**Product**
A blow-feed screwdriving nosepiece: a screw feeding nozzle with a clamping chuck, for the tip of an automatic screwdriving machine. Size 7.0 (7.0 mm screw passage).

**Who needs it**
Builders of assembly machines, who order a few heads at a time for one screw size. The head must fit the sleeves, bits and hoses they already run.

**What it handles**
- M3 screws 10 to 20 mm long, heads 6.0 to 6.5 mm, up to 3 g
- 60 screws a minute, in shifts
- Screws arriving head last at up to 15 m/s, held upright until driven

**Fits the host**
- Guide sleeve flange: spigot 12 g6 x 3 mm, four M3 screws on a 14 mm square
- Bit: 5 mm, 30 to 80 N thrust, up to 1,800 rpm
- M4 cylinder rod, parallel to the bit and 32 mm from it, up to 50 N
- Polyurethane hose 11 x 8.5 mm, dry air at 0.4 to 0.6 MPa
- The host stops the closed tip 1.5 mm above the work; the head itself may not touch it

**Limits**
- 85 mm wide, 35 mm deep (spindles stand side by side), 95 mm high
- 180 g at most, since a small cylinder strokes it
- Must reach screws at the bottom of recesses 24 mm in diameter and 20 mm deep

**Loads**
- Crash on the work: 80 N upward, shared across the tip
- Hose drag: 30 N sideways at the hose end

**Service**
- Worn chuck parts changed on the machine with hand tools

**Volume and cost**
- 400 a year, to order
- Making cost under 250 euros

**Maker**
A precision engineering firm with machining, grinding, sheet metal, welding and printing. Outside suppliers offer castings, mouldings, heat treatment, coatings, springs and standard parts.

## Design

**What happens in one second**

At 60 screws a minute, the head has one second to receive a screw, hold it, let the bit drive it and reset. Three things size it: the 6.5 mm head that must pass, the 10 mm screw that must not turn over, and the 30 N of bit thrust that must always open the chuck. A shift of eight hours is 28,800 screws, so the faces that catch and guide the screws have to be hard.

Powered jaws would need cylinders, a valve and sensors on every head. That works against both the 250 euro aim and the 180 g limit. The bit and the screw therefore do the opening, and springs do the closing.

**Getting a short screw round the corner**

The bit needs the straight path, so screws come in from the side. The feed axis leans 26° and meets the bit axis 29 mm below the body's underside. At 15° the 11 mm hose would run into the 22 mm wide boss at its top. At 40° an inlet of the same length would pass the 85 mm width limit.

A fixed Y passage is the simplest junction. But two 7 mm bores that merge at 26° leave an opening 7 / sin 26° = 16 mm long, and a 10 mm screw with its head can turn over in that. A swinging tube bridges the gap instead. At rest it lies in line with the inlet and points into the jaws. The descending bit slides down its ramp and pushes it about 11° aside, where the return spring keeps it against the bit.

The tube's return spring gives (10.2 − 8.5) mm × 2.3 N/mm = 3.9 N at 3.35 mm from the pin, or 13 N mm. Only a pad near the tube's toe rests on the holder, far from the pin, so dirt or tolerance there turns the tube least.

**Catching the screw and letting it go**

A split collet with sprung fingers would save the pivots. The chuck must open 2.3 mm on each side, though. A steel finger 28 mm long and 2 mm thick would see 1.5 × 210,000 × 2 × 2.33 / 28² = about 1,900 MPa, too much for this duty. Two hinged jaws with coil springs avoid it.

Each jaw holds half of a funnel, a 7.0 mm passage, an 80° seat and a shank hole 3.2 mm across flats. Seat and hole form a square vee in each jaw, so head and bit bear on flats at 45° to the parting plane and find no corner to wedge on. To free a 6.5 mm head, each jaw moves (3.25 − 1.6) / cos 45° = 2.33 mm at 25 mm below its pivot, which is 5.3°. The stop is at 8°.

The jaw spring gives about 9 N at 12.5 mm, or 113 N mm, which closes each jaw on the seat with 113 / 25 = 4.5 N. The thrust to spread the jaws is estimated at 14 N, and 26 N when dry, against the host's minimum of 30 N.

**Short above, slim below**

Jaws hung wholly below the tube would lengthen the head by their 17 mm tails and 5.6 mm steps, to about 107 mm. Instead the tails stand in slots in the front and back of the holder, beside the tube. The inlet and the cylinder arm lie in one plane, which keeps the depth small for spindles in a row.

The jaws reach 23 mm below the holder. With the 1.5 mm stand-off, that leaves 24.5 mm for a 20 mm recess. Fully open, the part in the recess fits a 20.7 mm circle. The inner edges of the tips dip 0.9 mm at full opening, which leaves 0.6 mm over the work.

**Where the knocks go**

A crash pushes the jaws shut, because the load meets the tips inside the pivots. It passes through the pivot screws to the holder, whose shoulder bears on the body, and on to the sleeve. The 12 H7 pilot centres the head, and four M3 screws hold it.

The rod only strokes the assembly. Its 50 N on a 10 x 5.5 mm arm, 15 mm from the gusset, gives 50 × 15 / 50.4 = 15 MPa. The slot is 10 mm long, so the rod need not line up exactly.

Holder and barb are each held by an M4 screw at 1 N m. That clamps with about 1 / (0.2 × 0.004) = 1,250 N, and friction of 0.15 at the screw alone holds 190 N, more than the bit's 80 N.

**Materials for 400 a year**

Heads are made to order for one screw size, so tooling for castings would be spread thinly, and the fits need machining anyway. All the made parts except the springs are milled or turned from stock.

- Body: aluminium 6061-T6, anodised. Steel would add roughly 90 g and break the mass limit.
- Holder: 42CrMo4, nickel plated, since its ears and cheeks are thin.
- Jaws: O1 tool steel at 58 HRC, ground and nickel plated. One jaw serves front and rear, so there is one program and one spare.
- Tube and barb: stainless 420 at 52 HRC, for the sliding bit, the screws and the lock screw's point.
- Guide bush: phosphor bronze, bored 5.1 mm for the bit.
- Pivot and hinge screws: turned 42CrMo4, nickel plated.

The M4x8 lock screws and M2.5 nylon-insert nuts are bought. The springs are coiled from spring steel wire.

**Air and hose**

The barb's mouth flares to 8.8 mm, wider than the hose's 8.5 mm bore, so a screw meets no ledge. Air leaves through the holder's window, the bit passage and a 0.6 mm gap above the jaws' steps. The head has no cables or sensors.

**Assembly and service**

1. Press in the guide bush, fit the holder and tighten its lock screw.
2. Turn the body over, drop in the return spring, slide in the tube and run in the hinge screw.
3. Fit the barb and its lock screw.
4. Fit each jaw spring, jaw, pivot screw and nut.

To change a jaw, the fitter removes one nut and one screw with a 5 mm spanner and a 2 mm key, with the head still on its sleeve.

**Check against the brief**

- Screw range and 7.0 mm passage: the bore is met, with 0.5 mm of room for a 6.5 mm head; the 20 mm screw's way round the 26° bend is to be tested.
- Payload of 3 g: met; its 0.03 N rests on a seat that 4.5 N holds shut at each jaw.
- 60 a minute: to be tested. The jaw springs' fatigue margin is estimated at 1.3, but barely above 1 if every stroke ran to the stop.
- Arrival at 15 m/s: to be tested, and the main risk. A 3 g screw brings 0.5 × 0.003 × 15² = 0.34 J, far more than the springs absorb, so the impact must take the rest; its share has to be worked out before release. The estimated limit is 20 m/s, and the host must throttle its air to stay below it.
- Opening at 30 N: to be tested; the dry estimate of 26 N leaves little margin. If it is used up, the jaw springs must be softer.
- Host interfaces: met, with a 12 H7 pilot, M3 holes on a 14 mm square, a 5.1 mm bush, a 4.5 mm slot at 32 mm and a 10 mm barb. The bit's 1,800 rpm is 0.47 m/s, slow for bronze. A hose with a bore over 8.8 mm would leave a ledge and must not be used.
- Clear of the work: met, by 0.6 mm at full opening. A seated screw stands 5 to 15 mm out of the tips, so its point meets the hole first and lifts it off the seat; whether it then stays upright is to be tested.
- Size: met, at 73.4 x 28.4 x 85.0 mm with the jaws fully open, within 85 x 35 x 95 mm.
- Mass: 140 to 155 g by estimate, against 180 g; to be weighed.
- Recess: met, at 20.7 mm across and 24.5 mm deep, for 24 and 20 mm.
- Crash: met. With the jaws' reaction on each other, a pivot carries at most about 100 N, which bends its 3.47 mm shank to 100 × 14.5 / 4 / 4.1 = 88 MPa. Its M2.5 end, with the nut's preload, sees at most 800 / 3.4 + 50 × 1.75 / 0.88 = 335 MPa; tempered 42CrMo4 yields at 650 MPa or more.
- Hose drag: met; 30 × 20.5 / 74 = 8 MPa in the barb below its collar, where hardened 420 bears over 1,000 MPa.
- Rod load: met, at 15 MPa; the fatigue strength of 6061-T6 is about 97 MPa.
- Jaw change on the machine: met.
- Volume: served by bar stock and short set-ups.
- Cost: not costed; the parts must be priced against the 250 euros. Passive opening, one jaw design and bought fasteners serve it.

One more open point: the shut jaws stop on each other, so the pair can drift together. With pivot play, the tip may sit about 0.25 mm off the bit axis, by estimate. Trials must show that the bit still finds the screw's drive; if not, the pivots need a closer fit.

design.py (build123d, millimetres) builds the pieces and their assembly, and ends with product, the parts list, where each made piece names the folder of its shop programs. Its other words: bodies: what moves as one, the first standing still; joins: how the copies of a body hold; joints: a tree, each at 0 in the pose drawn; stops: copies that meet at the end of a range; springs: their two ends; order: each copy with the way it comes from, and how far; show: about six seconds of the product at work; stands: false if it is held, hung or bolted down; mounted: what a wall, door or bench holds; part_of: the larger machine; yearly: how many are made in a year; spec: the ratings, loads, sizes and flows of such a product; tools: tool points with their payload.

FILE: design.py
"""Blow-feed screwdriving nosepiece with a 7.0 mm screw passage.

An air pulse brings one screw through the hose barb and the swing tube into the two sprung jaws.
The host's bit comes down the guide bush, pushes the swing tube aside and drives the screw out between the jaws.
The boss is bolted to the host's guide sleeve, which stops with the jaws clear of the work.
"""
from math import cos, radians, sin, sqrt, tan

from build123d import *


# Passages. Heights count from the body's underside; "along" and "out" count on the feed axis, from the junction.
PASSAGE_D = 7.0                 # for M3 screws 10 to 20 long, with heads of 6.0 to 6.5
SHANK_HOLE_D = 3.2              # M3 shank
BIT_D = 5.0                     # the host's bit
FEED_ANGLE = 26
JUNCTION_Z = -29                # where the feed axis meets the bit axis
STAND_OFF = 1.5                 # of the shut jaws over the work; their tips dip 0.9 at the open stop
LEAD_IN = 0.3

# Body
BODY_W, BODY_T, BODY_H = 22, 20, 30.5
BODY_CHAMFER = 1
GROOVE_W, GROOVE_DEPTH = 0.5, 0.4
WING_LOW, WING_HIGH, WING_OUT = 28.8, 49, 12
WING_BEVEL, WING_BLEND_R, WING_DROP = 5, 4, 7
ARM_W, ARM_T, ARM_Z, ARM_REACH = 10, 5.5, 0.6, 39.5
ARM_BLEND_R, ARM_ROOT_R = 5, 2
GUSSET_T, GUSSET_H = 6, 21.5
SLOT_W, SLOT_L, SLOT_X = 4.5, 10, -32           # ISO 273 clearance for the M4 rod end of the cylinder that strokes the sleeve
LOCK_D, LOCK_PITCH, LOCK_L = 4, 0.7, 8          # ISO 4762 M4x8, tightened to 1 N m
LOCK_HEAD_D, LOCK_KEY, LOCK_KEY_DEPTH = 7, 3, 2.2
LOCK_Z, LOCK_ALONG = 3.2, 36.7
SEAT_D, SEAT_DEPTH = 10, 15                     # H7, for the holder's spigot
BUSH_SEAT_D = 8                                 # H7
SOCKET_D, SOCKET_RUNOUT = 10, 0.5               # H7, for the barb
POCKET_IN, POCKET_W, POCKET_R = 7, 9.2, 2.5     # room for the swing tube's head
ROOF = 33.8                                     # of that pocket

# Mount on the bit axis: the host's guide sleeve has a flange with a spigot of 12 g6 x 3 and four screws
PILOT_D, PILOT_DEPTH = 12, 5                    # H7; the bush's flange lies on its floor
MOUNT_SQUARE, MOUNT_D, MOUNT_PITCH = 14, 3, 0.5     # M3
MOUNT_TAP_DEPTH, MOUNT_DRILL_DEPTH = 6, 7.5

# Hinge screw of the swing tube: a smooth pin with a thread under its head, tightened to 0.3 N m on a flat at the back
PIN_OUT, PIN_ALONG = 6.5, 31.3
PIN_D, PIN_PLAY, PIN_L, PIN_POINT, PIN_HOLE_SPARE = 2, 0.03, 16.6, 0.5, 0.7
PIN_THREAD, PIN_PITCH = 2.5, 0.45               # M2.5
PIN_RELIEF_D, PIN_RELIEF_L, PIN_SINK_D = 1.9, 0.9, 2.8
PIN_FLAT_W, PIN_FLAT_DEPTH = 5, 1.2

# Guide bush, pressed in to its flange
BUSH_L, BUSH_PRESS, BUSH_PLAY, BUSH_MOUTH = 12, 0.04, 0.1, 1
FLANGE_D, FLANGE_T = 11, 1.5

# Jaw holder
HOLDER_W, HOLDER_T, HOLDER_H = 18, 11, 27
WEDGE_OUT, WEDGE_GAP = 7.5, 0.4
EAR_SPAN, EAR_TOP, EAR_ROOT_R, EAR_CHAMFER = 22, -9.5, 1, 1
SLIT_W = 0.4                                    # sawn, as the shop has no wire eroder
FURROW_X, FURROW_DEPTH = 5.7, 0.35              # vee grooves in line with the jaw slots' walls
FURROW_L = 7.3                                  # they end where the cutter meets the ears
JAW_SLOT_W = 11
PIVOT_Y, PIVOT_Z = (HOLDER_T + EAR_SPAN) / 4, -22
SPIGOT_L, SPIGOT_PLAY, SPIGOT_FLAT, SPIGOT_CHAMFER = 14, 0.04, 4.5, 0.6
BIT_HOLE_D = 5.3

# Pivot screws. The nut clamps the far ear against the shank's shoulder and the head stays clear, so the jaw is never pinched.
# It is tightened to 0.4 N m, which puts 250 MPa on the shoulder's 3.2 mm2.
PIVOT_D, PIVOT_PLAY, PIVOT_HEAD_GAP = 3.5, 0.03, 0.1    # a smooth shank in H7 holes
PIVOT_SINK_D, PIVOT_SINK_ANGLE = 2.8, 118               # leads the thread into the far ear and clears the shoulder's root
PIVOT_THREAD, PIVOT_PITCH, PIVOT_L = 2.5, 0.45, 22.3    # M2.5
PIVOT_NECK_L = 2                                        # plain, in the far ear
CAP_D, CAP_H = 4.5, 2.5                                 # head to ISO 4762 M2.5, on the hinge screw too; the knurl is cut but drawn plain
KEY_AF, KEY_DEPTH, KEY_PLAY, DRILL_POINT = 2, 1.2, 0.04, 140     # for an ISO 2936 key
NUT_AF, NUT_HEX_H, NUT_H = 5, 2.2, 3.8                  # DIN 985 M2.5

# Jaws. Their lengths count from the pivot.
JAW_PLAY = 0.1
JAW_TAIL, JAW_REACH, JAW_OPEN = 17, 28, 8
TAIL_CHAMFER, TIP_CHAMFER = 2.8, 0.5
KNEE, WAIST, NOSE = 3.5, 17, 21                 # where the hollow flank starts and ends, and where the nose slopes
WAIST_T, TIP_T = 6, 3.5                         # from the parting plane
TIP_W, TAPER_L = 9, 9
# The shut jaws stop on each other alone. The belly stays clear of the holder and only keeps the pair from drifting off the axis;
# both faces are ground from the pivot holes
BELLY_TOP, BELLY_GAP = 0.5, 0.02
VENT_GAP, JAW_ROOT_R = 0.6, 0.5                 # the blow air leaves by the gap under the holder
FUNNEL_D, FUNNEL_L = 9.8, 7
# Seat and shank hole are a square vee in each jaw: head and bit bear on its flats, 45 degrees from the parting plane, and cannot wedge.
# It catches screws that arrive at up to 20 m/s; 14 N on the screw spread the jaws, 26 N when dry, and a 6.5 head passes at 5.5 degrees
SEAT_ANGLE, LAND_L, VEE_R = 80, 3, 1

# Jaw springs: 2.1 N/mm, which press each jaw with 113 N mm when shut and 145 N mm as a head passes (670 to 850 MPa)
SPRING_D, SPRING_WIRE, SPRING_COILS, SPRING_FREE = 6, 0.6, 4, 10.8
SPRING_ARM = 12.5
SPRING_POCKET_D, SPRING_FLOOR_Y = 6.3, 3.5      # in the holder
TAIL_POCKET_D, SPRING_TOP_Y = 7, 10             # in the jaw's tail

# Swing tube: it clears the bit by 0.3 at 12 degrees
TUBE_W, TUBE_H, TUBE_PLAY, TUBE_GAP = 8.6, 9, 0.2, 0.3
TUBE_TOE, TUBE_HEEL = 6.4, 4.2                  # where its ramp and its back end, along the feed axis
TUBE_RELIEF = 0.2                               # of the ramp: only a pad at the toe, far from the pin, rests on the window's floor
TUBE_PAD, TUBE_RUNOUT = 10, 20                  # where that pad ends and the full relief begins, along the feed axis
TUBE_SWING, TUBE_FLARE = 27, 60                 # just past upright, so that the holder can be drawn off
LUG_H, LUG_ROOT_R, LUG_PLAY = 6, 2.5, 0.1
STOP_L, STOP_T = 5, 1.5

# Return spring: it stands in a hole of the wing and presses the lug's tail, with 13 N mm at rest and 19 N mm beside the bit
RETURN_D, RETURN_WIRE, RETURN_COILS, RETURN_FREE, RETURN_FITTED = 2.5, 0.4, 12, 10.2, 8.5
RETURN_ARM, RETURN_HOLE_D, RETURN_SEAT_W = 3.35, 2.7, 3

# Hose barb, for an 11 x 8.5 polyurethane feed hose that is pushed on warm. Its mouth is wider than the hose's bore, so the screw meets no ledge.
HOSE_BORE, MOUTH_SPARE, RIM_W = 8.5, 0.3, 0.2
BARB_D, BARB_ROOT_D, BARB_L = 10, 9.6, 19
RIDGES = (5, 11, 15.5)                          # above the wing
ENTRY_L = 1                                     # the cone that leads the hose on
COLLAR_D, COLLAR_T, COLLAR_PLAY = 12, 1.5, 0.4  # sunk in the wing
BARB_PLAY, FLARE_ANGLE = 0.03, 60

FEED_SIN, FEED_COS = sin(radians(FEED_ANGLE)), cos(radians(FEED_ANGLE))
FEED = Plane(origin=(0, 0, JUNCTION_Z), x_dir=(FEED_COS, 0, -FEED_SIN), z_dir=(FEED_SIN, 0, FEED_COS))
SHOULDER_Z = JUNCTION_Z + (WING_HIGH - BODY_W / 2 * FEED_SIN) / FEED_COS
WEDGE_TOP = WING_LOW - WEDGE_GAP
JAW_W = JAW_SLOT_W - JAW_PLAY
WINDOW_W = TUBE_W + TUBE_PLAY
JAW_BACK = EAR_SPAN / 2 - PIVOT_Y
JAW_BELLY = PIVOT_Y - HOLDER_T / 2 - BELLY_GAP
JAW_STEP = -HOLDER_H - VENT_GAP - PIVOT_Z
TAIL_INNER = (JAW_BELLY + BELLY_GAP - JAW_TAIL * sin(radians(JAW_OPEN))) / cos(radians(JAW_OPEN))
LAND_Z = LAND_L - JAW_REACH
SEAT_SLOPE = tan(radians(SEAT_ANGLE / 2))
PIVOT_SHANK_L = (HOLDER_W + JAW_SLOT_W) / 2 + PIVOT_HEAD_GAP
SPRING_FITTED = SPRING_TOP_Y - SPRING_FLOOR_Y
TUBE_TOP = ROOF - TUBE_GAP - PIN_ALONG
TUBE_RAMP, TUBE_BACK = -PIN_OUT - TUBE_H / 2, -PIN_OUT + TUBE_H / 2
STOP_H = (ROOF - PIN_ALONG - STOP_L * sin(radians(TUBE_SWING))) / cos(radians(TUBE_SWING))
PIN_FLAT_Y = BODY_T / 2 - PIN_FLAT_DEPTH
PIN_THREAD_L = PIN_FLAT_Y - POCKET_W / 2
PIN_HOLE_DEPTH = PIN_L + PIN_HOLE_SPARE
RETURN_HOLE_DEPTH = PIN_ALONG + RETURN_FITTED - ROOF
BARB_SHANK_D, BARB_SHANK_L = SOCKET_D - BARB_PLAY, WING_HIGH - ROOF
FLARE_D = HOSE_BORE + MOUTH_SPARE
ENTRY_D = FLARE_D + 2 * RIM_W


def on_feed(out, along):
    """x and z of a place that is given on the feed axis."""
    return out * FEED_COS + along * FEED_SIN, JUNCTION_Z - out * FEED_SIN + along * FEED_COS


def cross_x(along, z=0):
    """Where a face square to the feed axis reaches the height z."""
    return (along - (z - JUNCTION_Z) * FEED_COS) / FEED_SIN


def flank_x(out, z):
    """Where a face that runs with the feed axis reaches the height z."""
    return (out + (z - JUNCTION_Z) * FEED_SIN) / FEED_COS


def corner(sketch, x, y):
    return sketch.vertices().sort_by_distance((x, y, 0))[0]


def block_outline():
    with BuildSketch() as outline:
        Polygon((-BODY_W / 2, 0), (cross_x(WING_LOW), 0), (cross_x(WING_LOW, -WING_DROP), -WING_DROP), (flank_x(WING_OUT, -WING_DROP), -WING_DROP),
                on_feed(WING_OUT, WING_HIGH), (BODY_W / 2, SHOULDER_Z), (BODY_W / 2, BODY_H), (-BODY_W / 2, BODY_H), align=None)
        fillet(corner(outline, cross_x(WING_LOW), 0), WING_BLEND_R)
    return outline.sketch


def arm_outline():
    root, gusset = -BODY_W / 2, -BODY_W / 2 - GUSSET_T
    run = sqrt(ARM_ROOT_R ** 2 - (ARM_ROOT_R - ARM_Z) ** 2)
    with BuildSketch() as outline:
        with BuildLine():
            Polyline((root, 0), (root, GUSSET_H), (gusset, GUSSET_H - GUSSET_T), (gusset, ARM_Z + ARM_T),
                     (-ARM_REACH, ARM_Z + ARM_T), (-ARM_REACH, ARM_Z), (root - run, ARM_Z))
            RadiusArc((root - run, ARM_Z), (root, 0), ARM_ROOT_R)
        make_face()
        fillet(corner(outline, gusset, ARM_Z + ARM_T), ARM_BLEND_R)
    return outline.sketch


def boss_outline(sunk=0):
    """The top boss from above; front, back and corners sunk by so much."""
    with BuildSketch() as outline:
        Rectangle(BODY_W, BODY_T - 2 * sunk)
        chamfer(outline.vertices(), BODY_CHAMFER + sunk * (sqrt(2) - 1))
    return outline.sketch


def make_body():
    with BuildPart() as body:
        with BuildSketch(Plane.XZ):
            add(block_outline())
        extrude(amount=BODY_T / 2, both=True)
        # Chamfered upright edges, and the groove that sets off the top boss
        with BuildSketch():
            with Locations((-BODY_W / 2, BODY_T / 2), (-BODY_W / 2, -BODY_T / 2)):
                RegularPolygon(BODY_CHAMFER, 4)
        extrude(amount=SHOULDER_Z, mode=Mode.SUBTRACT)
        for sunk, height in ((0, BODY_H - SHOULDER_Z), (GROOVE_DEPTH, GROOVE_W)):
            with BuildSketch(Plane.XY.offset(SHOULDER_Z)):
                Rectangle(BODY_W, BODY_T)
                add(boss_outline(sunk), mode=Mode.SUBTRACT)
            extrude(amount=height, mode=Mode.SUBTRACT)
        # Bevels along the wing's end
        with BuildSketch(FEED.offset(WING_LOW)):
            with Locations((WING_OUT, BODY_T / 2), (WING_OUT, -BODY_T / 2)):
                RegularPolygon(WING_BEVEL, 4)
        extrude(amount=WING_HIGH - WING_LOW, mode=Mode.SUBTRACT)
        # Arm with its round end and slot
        with BuildSketch(Plane.XZ):
            add(arm_outline())
        extrude(amount=ARM_W / 2, both=True)
        with BuildSketch(Plane.XY.offset(ARM_Z)):
            with Locations((ARM_W / 2 - ARM_REACH, 0)):
                Rectangle(ARM_W / 2, ARM_W, align=(Align.MAX, Align.CENTER))
                Circle(ARM_W / 2, mode=Mode.SUBTRACT)
            with Locations((SLOT_X, 0)):
                SlotOverall(SLOT_L, SLOT_W)
        extrude(amount=ARM_T, mode=Mode.SUBTRACT)
        chamfer(body.faces().filter_by(Plane.XY).sort_by_distance((SLOT_X, 0, ARM_Z))[0].inner_wires()[0].edges(), LEAD_IN)
        # Bit axis: the seats of the holder's spigot, of the host's sleeve and of the guide bush
        with Locations(Plane.XY.reverse()):
            CounterSinkHole(SEAT_D / 2, SEAT_D / 2 + LEAD_IN, SEAT_DEPTH, counter_sink_angle=90)
        with Locations((0, 0, BODY_H)):
            CounterSinkHole(PILOT_D / 2, PILOT_D / 2 + LEAD_IN, PILOT_DEPTH, counter_sink_angle=90)
        with Locations((0, 0, BODY_H - PILOT_DEPTH)):
            CounterSinkHole(BUSH_SEAT_D / 2, BUSH_SEAT_D / 2 + LEAD_IN, BODY_H - SEAT_DEPTH, counter_sink_angle=90)
        # Four M3 holes for the sleeve's flange
        with Locations((0, 0, BODY_H)):
            with GridLocations(MOUNT_SQUARE, MOUNT_SQUARE, 2, 2):
                CounterSinkHole(MOUNT_D / 2, MOUNT_D / 2 + LEAD_IN, MOUNT_TAP_DEPTH, counter_sink_angle=90)
                Hole((MOUNT_D - MOUNT_PITCH) / 2, MOUNT_DRILL_DEPTH)
        # Feed axis: the barb's socket, and under it the pocket of the swing tube
        with BuildSketch(FEED.offset(WING_HIGH)):
            Circle((COLLAR_D + COLLAR_PLAY) / 2)
        extrude(amount=-COLLAR_T, mode=Mode.SUBTRACT)
        with Locations(FEED.offset(WING_HIGH - COLLAR_T)):
            CounterSinkHole(SOCKET_D / 2, SOCKET_D / 2 + LEAD_IN, BARB_SHANK_L - COLLAR_T + SOCKET_RUNOUT, counter_sink_angle=90)
        with BuildSketch(FEED.offset(ROOF)):
            with Locations((-POCKET_IN, 0)):
                RectangleRounded(2 * WING_OUT, POCKET_W, POCKET_R, align=(Align.MIN, Align.CENTER))
        extrude(amount=-ROOF, mode=Mode.SUBTRACT)
        # The return spring's hole in that pocket's roof
        with Locations(FEED.offset(ROOF).location * Pos(PIN_OUT + RETURN_ARM, 0) * Rot(180, 0, 0)):
            CounterSinkHole(RETURN_HOLE_D / 2, RETURN_HOLE_D / 2 + LEAD_IN, RETURN_HOLE_DEPTH, counter_sink_angle=90)
        # M4 holes of the two lock screws
        with Locations(Plane.XZ.offset(BODY_T / 2)):
            with Locations((0, LOCK_Z), on_feed(0, LOCK_ALONG)):
                CounterSinkHole(LOCK_D / 2, LOCK_D / 2 + LEAD_IN, BODY_T / 2, counter_sink_angle=90)
        # The hinge screw's flat and hole: tapped in the back wall, reamed and blind in the front wall
        with BuildSketch(Plane.XZ.offset(-BODY_T / 2)):
            SlotCenterPoint(on_feed(PIN_OUT, WING_LOW), on_feed(PIN_OUT, PIN_ALONG), PIN_FLAT_W)
        extrude(amount=PIN_FLAT_DEPTH, mode=Mode.SUBTRACT)
        with Locations(FEED.location * Pos(PIN_OUT, PIN_FLAT_Y, PIN_ALONG) * Rot(-90, 0, 0)):
            CounterSinkHole(PIN_THREAD / 2, PIN_SINK_D / 2, PIN_THREAD_L, counter_sink_angle=90)
            Hole(PIN_D / 2, PIN_HOLE_DEPTH)
    return body.part


def bush_outside():
    """Radius and height, from the leading end to the top of the flange."""
    seat = (BUSH_SEAT_D + BUSH_PRESS) / 2
    return [(seat - LEAD_IN, -BUSH_L), (seat, 2 * LEAD_IN - BUSH_L), (seat, -FLANGE_T), (FLANGE_D / 2, -FLANGE_T), (FLANGE_D / 2, 0)]


def make_guide_bush():
    bore = (BIT_D + BUSH_PLAY) / 2
    with BuildPart() as bush:
        with BuildSketch(Plane.XZ):
            Polygon((bore, -BUSH_L), *bush_outside(), (bore + BUSH_MOUTH, 0), (bore, -BUSH_MOUTH), align=None)
        revolve(axis=Axis.Z)
    return bush.part


def holder_outline():
    with BuildSketch() as outline:
        Polygon((-HOLDER_W / 2, -HOLDER_H), (flank_x(WEDGE_OUT, -HOLDER_H), -HOLDER_H), on_feed(WEDGE_OUT, WEDGE_TOP),
                (cross_x(WEDGE_TOP), 0), (-HOLDER_W / 2, 0), align=None)
    return outline.sketch


def make_jaw_holder():
    with BuildPart() as holder:
        with BuildSketch(Plane.XZ):
            add(holder_outline())
        extrude(amount=HOLDER_T / 2, both=True)
        # Four slit ears, with the jaw slots between them
        with BuildSketch(Plane.YZ) as ear:
            runout = EAR_TOP + 2 * EAR_ROOT_R
            Polygon((0, -HOLDER_H), (EAR_SPAN / 2, -HOLDER_H), (EAR_SPAN / 2, EAR_TOP), (HOLDER_T / 2, EAR_TOP), (HOLDER_T / 2, runout), (0, runout), align=None)
            fillet(corner(ear, HOLDER_T / 2, EAR_TOP), EAR_ROOT_R)
            chamfer(corner(ear, EAR_SPAN / 2, -HOLDER_H), EAR_CHAMFER)
            with Locations((PIVOT_Y, PIVOT_Z)):
                Rectangle(EAR_SPAN, SLIT_W, align=(Align.MIN, Align.CENTER), mode=Mode.SUBTRACT)
            mirror(about=Plane.YZ)
        extrude(amount=HOLDER_W / 2, both=True)
        with BuildSketch():
            with Locations((0, HOLDER_T / 2)):
                Rectangle(JAW_SLOT_W, EAR_SPAN, align=(Align.CENTER, Align.MIN))
            mirror(about=Plane.XZ)
        extrude(amount=HOLDER_H, dir=(0, 0, -1), mode=Mode.SUBTRACT)
        with BuildSketch():
            with GridLocations(2 * FURROW_X, HOLDER_T, 2, 2):
                RegularPolygon(FURROW_DEPTH, 4)
        extrude(amount=-FURROW_L, mode=Mode.SUBTRACT)
        with Locations(Plane.YZ.offset(HOLDER_W / 2)):
            with Locations((-PIVOT_Y, PIVOT_Z), (PIVOT_Y, PIVOT_Z)):
                CounterSinkHole(PIVOT_D / 2, PIVOT_D / 2 + LEAD_IN, HOLDER_W / 2, counter_sink_angle=90)
        with Locations(Plane.YZ.offset(-JAW_SLOT_W / 2)):
            with Locations((-PIVOT_Y, PIVOT_Z), (PIVOT_Y, PIVOT_Z)):
                CounterSinkHole(PIVOT_THREAD / 2, PIVOT_SINK_D / 2, HOLDER_W / 2, counter_sink_angle=PIVOT_SINK_ANGLE)
        # Spigot with a flat for the lock screw, and the bit's hole
        with BuildSketch():
            Circle((SEAT_D - SPIGOT_PLAY) / 2)
        extrude(amount=SPIGOT_L)
        chamfer(holder.edges().sort_by(Axis.Z)[-1], SPIGOT_CHAMFER)
        with BuildSketch():
            with Locations((0, -SPIGOT_FLAT)):
                Rectangle(SEAT_D, SEAT_D, align=(Align.CENTER, Align.MAX))
        extrude(amount=SPIGOT_L, mode=Mode.SUBTRACT)
        with Locations((0, 0, SPIGOT_L)):
            CounterSinkHole(BIT_HOLE_D / 2, BIT_HOLE_D / 2 + SPIGOT_CHAMFER, SPIGOT_L + HOLDER_H, counter_sink_angle=90)
        # Window in the wedge; its floor stops the swing tube in line with the barb
        with BuildSketch(FEED):
            with Locations((-TUBE_H / 2, 0)):
                Rectangle(2 * TUBE_H, WINDOW_W, align=(Align.MIN, Align.CENTER))
        extrude(amount=WING_LOW, both=True, mode=Mode.SUBTRACT)
        # Pockets of the jaw springs
        for face in (Plane.XZ, Plane.XZ.rotated((0, 0, 180))):
            with Locations(face.offset(HOLDER_T / 2)):
                with Locations((0, PIVOT_Z + SPRING_ARM)):
                    Hole(SPRING_POCKET_D / 2, HOLDER_T / 2 - SPRING_FLOOR_Y)
                    Cone(SPRING_POCKET_D / 2, SPRING_POCKET_D / 2 + LEAD_IN, LEAD_IN, align=(Align.CENTER, Align.CENTER, Align.MAX), mode=Mode.SUBTRACT)
    return holder.part


def jaw_outline(stock=0):
    """The front jaw from the side: toward the parting plane and up, the pivot at the origin; so much stock on the parting face and the belly."""
    waist, tip, parting, belly = PIVOT_Y - WAIST_T, PIVOT_Y - TIP_T, PIVOT_Y + stock, JAW_BELLY + stock
    with BuildSketch() as outline:
        with BuildLine():
            Polyline((waist, -WAIST), (waist, -NOSE), (tip, -JAW_REACH), (parting, -JAW_REACH), (parting, JAW_STEP), (belly, JAW_STEP),
                     (belly, -BELLY_TOP), (TAIL_INNER, JAW_TAIL), (-JAW_BACK, JAW_TAIL), (-JAW_BACK, -KNEE))
            TangentArc((waist, -WAIST), (-JAW_BACK, -KNEE), tangent=(0, 1))
        make_face()
        fillet(corner(outline, belly, JAW_STEP), JAW_ROOT_R)
        chamfer(corner(outline, tip, -JAW_REACH), TIP_CHAMFER)
    return outline.sketch


def jaw_funnel():
    """Radius and height of the funnel's mouth, and of its throat, where the passage begins."""
    return [(FUNNEL_D / 2, JAW_STEP), (PASSAGE_D / 2, JAW_STEP - FUNNEL_L)]


def jaw_channel():
    """The room in the shut jaws, about z: a round passage that ends in a square seat and shank hole, with two corners on the parting plane."""
    with BuildPart() as channel:
        for turn, mode in ((45, Mode.ADD), (-45, Mode.INTERSECT)):
            with BuildSketch(Plane.XZ.rotated((0, 0, turn))):
                Polygon((0, -JAW_REACH), (SHANK_HOLE_D / 2, -JAW_REACH), (SHANK_HOLE_D / 2, LAND_Z), (SHANK_HOLE_D / 2 - LAND_Z * SEAT_SLOPE, 0), (0, 0), align=None)
                mirror(about=Plane.YZ)
            extrude(amount=JAW_REACH, both=True, mode=mode)
        # Only the vee's roots are round; its flats run out straight to the parting plane
        fillet(channel.edges().filter_by(Plane.YZ).filter_by_position(Axis.X, -VEE_R, VEE_R), VEE_R)
        with BuildSketch(Plane.XZ):
            Polygon((0, -JAW_REACH), (PASSAGE_D / 2, -JAW_REACH), *reversed(jaw_funnel()), (0, JAW_STEP), align=None)
        revolve(axis=Axis.Z, mode=Mode.INTERSECT)
    return channel.part


def make_jaw():
    channel = jaw_channel()
    with BuildPart() as jaw:
        with BuildSketch(Plane.YZ):
            add(jaw_outline())
        extrude(amount=JAW_W / 2, both=True)
        # Tapered nose and chamfered tail
        with BuildSketch(Plane.XZ):
            Polygon((TIP_W / 2, -JAW_REACH), (JAW_W / 2, -JAW_REACH), (JAW_W / 2, TAPER_L - JAW_REACH), align=None)
            Polygon((JAW_W / 2, JAW_TAIL - TAIL_CHAMFER), (JAW_W / 2, JAW_TAIL), (JAW_W / 2 - TAIL_CHAMFER, JAW_TAIL), align=None)
            mirror(about=Plane.YZ)
        extrude(amount=PIVOT_Y, both=True, mode=Mode.SUBTRACT)
        # Pivot hole, led in from both sides, since one jaw serves front and rear
        with Locations(Plane.YZ.offset(JAW_W / 2), Plane.ZY.offset(JAW_W / 2)):
            CounterSinkHole(PIVOT_D / 2, PIVOT_D / 2 + LEAD_IN, JAW_W, counter_sink_angle=90)
        # Half of the screw's channel
        with Locations((0, PIVOT_Y, 0)):
            add(channel, mode=Mode.SUBTRACT)
        # Spring pocket, its corner rounded for the quench
        with BuildSketch(Plane.XZ.offset(SPRING_TOP_Y - PIVOT_Y)):
            with Locations((0, SPRING_ARM)):
                Circle(TAIL_POCKET_D / 2)
        extrude(amount=-PIVOT_Y, mode=Mode.SUBTRACT)
        fillet(jaw.edges(Select.LAST).filter_by(GeomType.CIRCLE).sort_by(Axis.Y)[0], JAW_ROOT_R)
    return jaw.part


def tube_outline():
    """The swing tube from the front: outward and up its bore, the pin at the origin. The lug's tail stops the swing on the pocket's roof."""
    with BuildSketch() as outline:
        Polygon((TUBE_RAMP, TUBE_TOE - PIN_ALONG), (TUBE_BACK, TUBE_HEEL - PIN_ALONG), (TUBE_BACK, TUBE_TOP - LUG_H),
                (STOP_L, STOP_H - STOP_T), (STOP_L, STOP_H), (0, TUBE_TOP), (TUBE_RAMP + TUBE_RELIEF, TUBE_TOP),
                (TUBE_RAMP + TUBE_RELIEF, TUBE_RUNOUT - PIN_ALONG), (TUBE_RAMP, TUBE_PAD - PIN_ALONG), align=None)
        fillet(corner(outline, TUBE_BACK, TUBE_TOP - LUG_H), LUG_ROOT_R)
    return outline.sketch


def make_swing_tube():
    hole = (PIN_D + LUG_PLAY) / 2
    with BuildPart() as tube:
        with BuildSketch(Plane.XZ):
            add(tube_outline())
        extrude(amount=TUBE_W / 2, both=True)
        with Locations((-PIN_OUT, 0, TUBE_TOP)):
            CounterSinkHole(PASSAGE_D / 2, PASSAGE_D / 2 + LEAD_IN, ROOF, counter_sink_angle=TUBE_FLARE)
        with Locations(Plane.ZX.offset(TUBE_W / 2)):
            CounterSinkHole(hole, hole + LEAD_IN, TUBE_W, counter_sink_angle=90)
        # The return spring's seat in the lug's tail, level with the pin
        with BuildSketch():
            SlotCenterPoint((STOP_L, 0), (RETURN_ARM, 0), RETURN_SEAT_W)
        extrude(amount=TUBE_TOP, mode=Mode.SUBTRACT)
    return tube.part


def coil(outer, wire, length):
    with BuildPart() as spring:
        with BuildSketch():
            Circle(outer / 2)
            Circle(outer / 2 - wire, mode=Mode.SUBTRACT)
        extrude(amount=length)
    return spring.part


def make_return_spring():
    return coil(RETURN_D, RETURN_WIRE, RETURN_FITTED)


def make_jaw_spring():
    return coil(SPRING_D, SPRING_WIRE, SPRING_FITTED)


def barb_outside():
    """Radius and height from the shank's end to the hose end, the wing's top at 0."""
    shank, collar, crest, root = BARB_SHANK_D / 2, COLLAR_D / 2, BARB_D / 2, BARB_ROOT_D / 2
    points = [(shank - LEAD_IN, -BARB_SHANK_L), (shank, LEAD_IN - BARB_SHANK_L), (shank, -COLLAR_T), (collar, -COLLAR_T), (collar, crest - collar),
              (crest, 0), (crest, RIDGES[0] / 2)]
    for height in RIDGES:
        points += [(root, height), (crest, height)]
    return points + [(root, BARB_L - ENTRY_L), (ENTRY_D / 2, BARB_L)]


def make_hose_barb():
    with BuildPart() as barb:
        with BuildSketch(Plane.XZ):
            Polygon((0, -BARB_SHANK_L), *barb_outside(), (0, BARB_L), align=None)
        revolve(axis=Axis.Z)
        with Locations((0, 0, BARB_L)):
            CounterSinkHole(PASSAGE_D / 2, FLARE_D / 2, BARB_L + BARB_SHANK_L, counter_sink_angle=FLARE_ANGLE)
    return barb.part


def cap_outside():
    """Radius and height of a socket head, its bearing face at 0."""
    return [(CAP_D / 2, 0), (CAP_D / 2, CAP_H - LEAD_IN), (CAP_D / 2 - LEAD_IN, CAP_H)]


def pivot_shank():
    """Radius and height from the thread's tip up to the head."""
    thread, neck, shank = PIVOT_THREAD / 2, (PIVOT_THREAD - PIVOT_PLAY) / 2, (PIVOT_D - PIVOT_PLAY) / 2
    thread_end = -PIVOT_SHANK_L - PIVOT_NECK_L
    return [(thread - LEAD_IN, -PIVOT_L), (thread, LEAD_IN - PIVOT_L), (thread, thread_end), (neck, thread_end + LEAD_IN), (neck, -PIVOT_SHANK_L),
            (shank, -PIVOT_SHANK_L), (shank, 0)]


def hinge_shank():
    """Radius and height from the pin's point, over the thread and its relief, up to the head."""
    pin, thread, relief = (PIN_D - PIN_PLAY) / 2, PIN_THREAD / 2, PIN_RELIEF_D / 2
    return [(pin - PIN_POINT, -PIN_L), (pin, 2 * PIN_POINT - PIN_L), (pin, pin - thread - PIN_THREAD_L), (thread, -PIN_THREAD_L),
            (thread, -PIN_RELIEF_L), (relief, -PIN_RELIEF_L), (relief, 0)]


def socket_screw(shank):
    """A turned screw with a drilled and broached key socket in its head."""
    floor = CAP_H - KEY_DEPTH - LEAD_IN
    with BuildPart() as screw:
        with BuildSketch(Plane.XZ):
            Polygon((0, shank[0][1]), *shank, *cap_outside(), (KEY_AF / 2, CAP_H), (KEY_AF / 2, floor),
                    (0, floor - KEY_AF / 2 / tan(radians(DRILL_POINT / 2))), align=None)
        revolve(axis=Axis.Z)
        with BuildSketch(Plane.XY.offset(CAP_H)):
            RegularPolygon((KEY_AF + KEY_PLAY) / 2, 6, major_radius=False)
        extrude(amount=-KEY_DEPTH, mode=Mode.SUBTRACT)
    return screw.part


def make_pivot_screw():
    return socket_screw(pivot_shank())


def make_hinge_screw():
    return socket_screw(hinge_shank())


def make_lock_screw():
    with BuildPart() as screw:
        with BuildSketch():
            Circle(LOCK_HEAD_D / 2)
        extrude(amount=LOCK_D)
        fillet(screw.edges().sort_by(Axis.Z)[-1], LOCK_D / 10)
        with BuildSketch():
            Circle(LOCK_D / 2)
        extrude(amount=-LOCK_L)
        chamfer(screw.edges().sort_by(Axis.Z)[0], 0.12 * LOCK_D)
        with BuildSketch(Plane.XY.offset(LOCK_D)):
            RegularPolygon(LOCK_KEY / 2, 6, major_radius=False)
        extrude(amount=-LOCK_KEY_DEPTH, mode=Mode.SUBTRACT)
        with Locations((0, 0, LOCK_D)):
            Cone(0, LOCK_D / 2, LOCK_D / 2, align=(Align.CENTER, Align.CENTER, Align.MAX), mode=Mode.SUBTRACT)
    return screw.part


def make_lock_nut():
    collar, points, bevel, crimp = 0.49 * NUT_AF, 0.58 * NUT_AF, 0.25, 0.6
    with BuildPart() as nut:
        with BuildSketch():
            RegularPolygon(NUT_AF / 2, 6, major_radius=False)
        extrude(amount=NUT_H)
        with BuildSketch(Plane.XZ) as turned:
            Polygon((PIVOT_THREAD / 2, 0), (collar, 0), (points, bevel), (points, NUT_HEX_H - bevel), (collar, NUT_HEX_H), (collar, NUT_H),
                    (PIVOT_THREAD / 2, NUT_H), align=None)
            fillet(corner(turned, collar, NUT_H), crimp)
        revolve(axis=Axis.Z, mode=Mode.INTERSECT)
    return nut.part


HEAD = Pos(0, 0, JAW_REACH - PIVOT_Z)           # the jaws' tip is at z = 0; in service the work lies STAND_OFF below it
INLET = HEAD * FEED.location
HINGE = INLET * Pos(PIN_OUT, 0, PIN_ALONG)
FRONT, REAR = HEAD, HEAD * Rot(0, 0, 180)

if __name__ == "__main__":
    jaw, jaw_spring = make_jaw(), make_jaw_spring()
    lock_screw, pivot_screw, lock_nut = make_lock_screw(), make_pivot_screw(), make_lock_nut()
    assembly = Compound(children=[
        HEAD * make_body(),  # Body-1
        HEAD * Pos(0, 0, BODY_H - PILOT_DEPTH + FLANGE_T) * make_guide_bush(),  # Guide bush-1
        HEAD * make_jaw_holder(),  # Jaw holder-1
        HEAD * Pos(0, -SPIGOT_FLAT - LOCK_L, LOCK_Z) * Rot(90, 0, 30) * lock_screw,  # Lock screw-1
        INLET * Pos(0, -BARB_SHANK_D / 2 - LOCK_L, LOCK_ALONG) * Rot(90, 0, 0) * lock_screw,  # Lock screw-2
        INLET * Pos(0, 0, WING_HIGH) * make_hose_barb(),  # Hose barb-1
        HINGE * make_swing_tube(),  # Swing tube-1
        HINGE * Pos(RETURN_ARM, 0, 0) * make_return_spring(),  # Return spring-1
        HINGE * Pos(0, PIN_FLAT_Y, 0) * Rot(-90, 0, 0) * make_hinge_screw(),  # Hinge screw-1
        *[side * Pos(0, -PIVOT_Y, PIVOT_Z) * jaw for side in (FRONT, REAR)],  # Jaw
        *[side * Pos(0, -SPRING_FLOOR_Y, PIVOT_Z + SPRING_ARM) * Rot(90, 0, 0) * jaw_spring for side in (FRONT, REAR)],  # Jaw spring
        *[HEAD * Pos(HOLDER_W / 2 + PIVOT_HEAD_GAP, y, PIVOT_Z) * Rot(0, 90, 0) * pivot_screw for y in (-PIVOT_Y, PIVOT_Y)],  # Pivot screw
        *[HEAD * Pos(-HOLDER_W / 2, y, PIVOT_Z) * Rot(0, -90, 0) * lock_nut for y in (-PIVOT_Y, PIVOT_Y)],  # Lock nut
    ])


def spot(place, x=0, y=0, z=0):
    return [round(v, 3) for v in (place * Pos(x, y, z)).position]


JAWS = (("front jaw", 1, FRONT, -1), ("rear jaw", 2, REAR, 1))      # joint, number of its copies, side, way out along y

# The nosepiece is passive: the bit's stroke and spin, the feed hose, its air and all electrics belong to the host machine.
product = {
    "name": "Blow-feed screwdriving nosepiece, 7.0 mm passage",
    "yearly": 400,      # jaws and passage are made to order for one screw size
    "part_of": "automatic screwdriving machine",
    "stands": False,
    "mounted": ["Body-1"],
    "pieces": {
        # The matt pieces are tumbled, as the shop has no bead blasting
        "Body": {"folder": "body", "material": "aluminium 6061-T6", "finish": "matt anodised aluminium",
                 "threads": [{"male": False, "d": PIN_THREAD, "pitch": PIN_PITCH, "from": spot(HEAD.inverse() * HINGE, 0, PIN_FLAT_Y, 0),
                              "to": spot(HEAD.inverse() * HINGE, 0, POCKET_W / 2, 0)}]},
        "Guide bush": {"folder": "guide_bush", "material": "phosphor bronze"},
        "Jaw holder": {"folder": "jaw_holder", "material": "alloy steel 42CrMo4", "finish": "matt nickel"},
        "Jaw": {"folder": "jaw", "material": "tool steel O1", "finish": "matt nickel"},
        "Swing tube": {"folder": "swing_tube", "material": "stainless steel 420"},
        "Hose barb": {"folder": "hose_barb", "material": "stainless steel 420", "finish": "polished stainless steel"},
        "Pivot screw": {"folder": "pivot_screw", "material": "alloy steel 42CrMo4", "finish": "bright nickel",
                        "threads": [{"male": True, "d": PIVOT_THREAD, "pitch": PIVOT_PITCH, "from": [0, 0, -PIVOT_L], "to": [0, 0, -PIVOT_SHANK_L - PIVOT_NECK_L]}]},
        "Hinge screw": {"folder": "hinge_screw", "material": "alloy steel 42CrMo4", "finish": "bright nickel",
                        "threads": [{"male": True, "d": PIN_THREAD, "pitch": PIN_PITCH, "from": [0, 0, -PIN_THREAD_L], "to": [0, 0, -PIN_RELIEF_L]}]},
        "Jaw spring": {"folder": "jaw_spring", "material": "spring steel"},
        "Return spring": {"folder": "return_spring", "material": "spring steel"},
        "Lock screw": {"bought": "ISO4762 M4x8", "finish": "stainless steel"},
        "Lock nut": {"bought": "nylon-insert lock nut DIN 985 M2.5", "finish": "stainless steel", "material": "stainless steel 304", "grams": 0.4,
                     "threads": [{"male": False, "d": PIVOT_THREAD, "pitch": PIVOT_PITCH, "from": [0, 0, 0], "to": [0, 0, NUT_H]}]},
    },
    "bodies": {"head": ["Body-1"], "swing tube": ["Swing tube-1"], "front jaw": ["Jaw-1"], "rear jaw": ["Jaw-2"]},
    "joins": [["Guide bush-1", "Body-1", "press"]],
    # The host's bit and the screw open all three joints, and the springs shut them; none has a drive
    "joints": [
        {"name": "tube swing", "type": "hinge", "on": "head", "moves": "swing tube", "at": spot(HINGE), "axis": [0, -1, 0], "range": [0, TUBE_SWING]},
        *[{"name": name, "type": "hinge", "on": "head", "moves": name, "at": spot(side, 0, -PIVOT_Y, PIVOT_Z), "axis": [way, 0, 0], "range": [0, JAW_OPEN]}
          for name, _, side, way in JAWS],
    ],
    "stops": [
        {"joint": "tube swing", "at": 0, "between": ["Swing tube-1", "Jaw holder-1"]},
        {"joint": "tube swing", "at": TUBE_SWING, "between": ["Swing tube-1", "Body-1"]},
        *[{"joint": name, "at": 0, "between": ["Jaw-1", "Jaw-2"]} for name, *_ in JAWS],
        *[{"joint": name, "at": JAW_OPEN, "between": [f"Jaw-{n}", "Jaw holder-1"]} for name, n, *_ in JAWS],
    ],
    "springs": [
        {"copy": "Return spring-1", "from": ["head", spot(HINGE, RETURN_ARM, 0, RETURN_FITTED)], "to": ["swing tube", spot(HINGE, RETURN_ARM)]},
        *[{"copy": f"Jaw spring-{n}", "from": ["head", spot(side, 0, -SPRING_FLOOR_Y, PIVOT_Z + SPRING_ARM)],
           "to": [name, spot(side, 0, -SPRING_TOP_Y, PIVOT_Z + SPRING_ARM)]} for name, n, side, _ in JAWS],
    ],
    "order": [
        {"put": ["Body-1"]},
        {"put": ["Guide bush-1"], "from": [0, 0, 1], "travel": 15},
        {"put": ["Jaw holder-1"], "from": [0, 0, -1], "travel": 25},
        {"put": ["Lock screw-1"], "from": [0, -1, 0], "travel": 12},
        # With the body upside down the spring drops into its hole. The tube is pushed home on it, and the screw's point draws the lug into line.
        {"put": ["Return spring-1"], "from": list(-FEED.z_dir), "travel": 15},
        {"put": ["Swing tube-1"], "from": list(-FEED.z_dir), "travel": 40},
        {"put": ["Hinge screw-1"], "from": [0, 1, 0], "travel": 20},
        {"put": ["Hose barb-1"], "from": list(FEED.z_dir), "travel": 20},
        {"put": ["Lock screw-2"], "from": [0, -1, 0], "travel": 12},
        *[step for _, n, _, way in JAWS for step in (
            {"put": [f"Jaw spring-{n}"], "from": [0, way, 0], "travel": 10},
            {"put": [f"Jaw-{n}"], "from": [0, way, 0], "travel": 15},
            {"put": [f"Pivot screw-{n}"], "from": [1, 0, 0], "travel": 35},
            {"put": [f"Lock nut-{n}"], "from": [-1, 0, 0], "travel": 8})],
    ],
    "show": [
        {"move": {"tube swing": 12}, "seconds": 1.2},                       # the bit pushes the tube aside
        {"move": {"front jaw": 5.5, "rear jaw": 5.5}, "seconds": 1.2},      # the screw's head spreads the jaws
        {"move": {"front jaw": 3, "rear jaw": 3}, "seconds": 1},            # they ride on the bit while it drives
        {"move": {"front jaw": 0, "rear jaw": 0}, "seconds": 1.2},          # the bit withdraws
        {"move": {"tube swing": 0}, "seconds": 1.2},                        # the tube lines up for the next screw
    ],
    "tools": [{"on": "Jaw-1", "at": spot(HEAD, 0, 0, PIVOT_Z - JAW_REACH - STAND_OFF), "payload_kg": 0.003}],      # where the screw meets the work
    "spec": {
        "grams": 140,
        "mates": [["Body-1", f"holes {MOUNT_SQUARE}"]],
        # The blow air, from the barb's mouth to the jaws' seat; it vents freely, so the head sees little of the supply's 6 bar
        "flows": [{"of": "air", "in": spot(INLET, 0, 0, WING_HIGH + BARB_L - 1), "out": spot(HEAD, 0, 0, PIVOT_Z - WAIST), "bore": 6.5}],
        "loads": [
            # A crash of the shut jaws on the work; in service they stand off
            *[{"on": f"Jaw-{n}", "newtons": 40, "way": [0, 0, 1], "at": spot(side, 0, 1 - TIP_T, PIVOT_Z - JAW_REACH)} for _, n, side, _ in JAWS],
            # The drag of the hose
            {"on": "Hose barb-1", "newtons": 30, "way": list(FEED.x_dir), "at": spot(INLET, 0, 0, WING_HIGH + BARB_L)},
        ],
    },
}
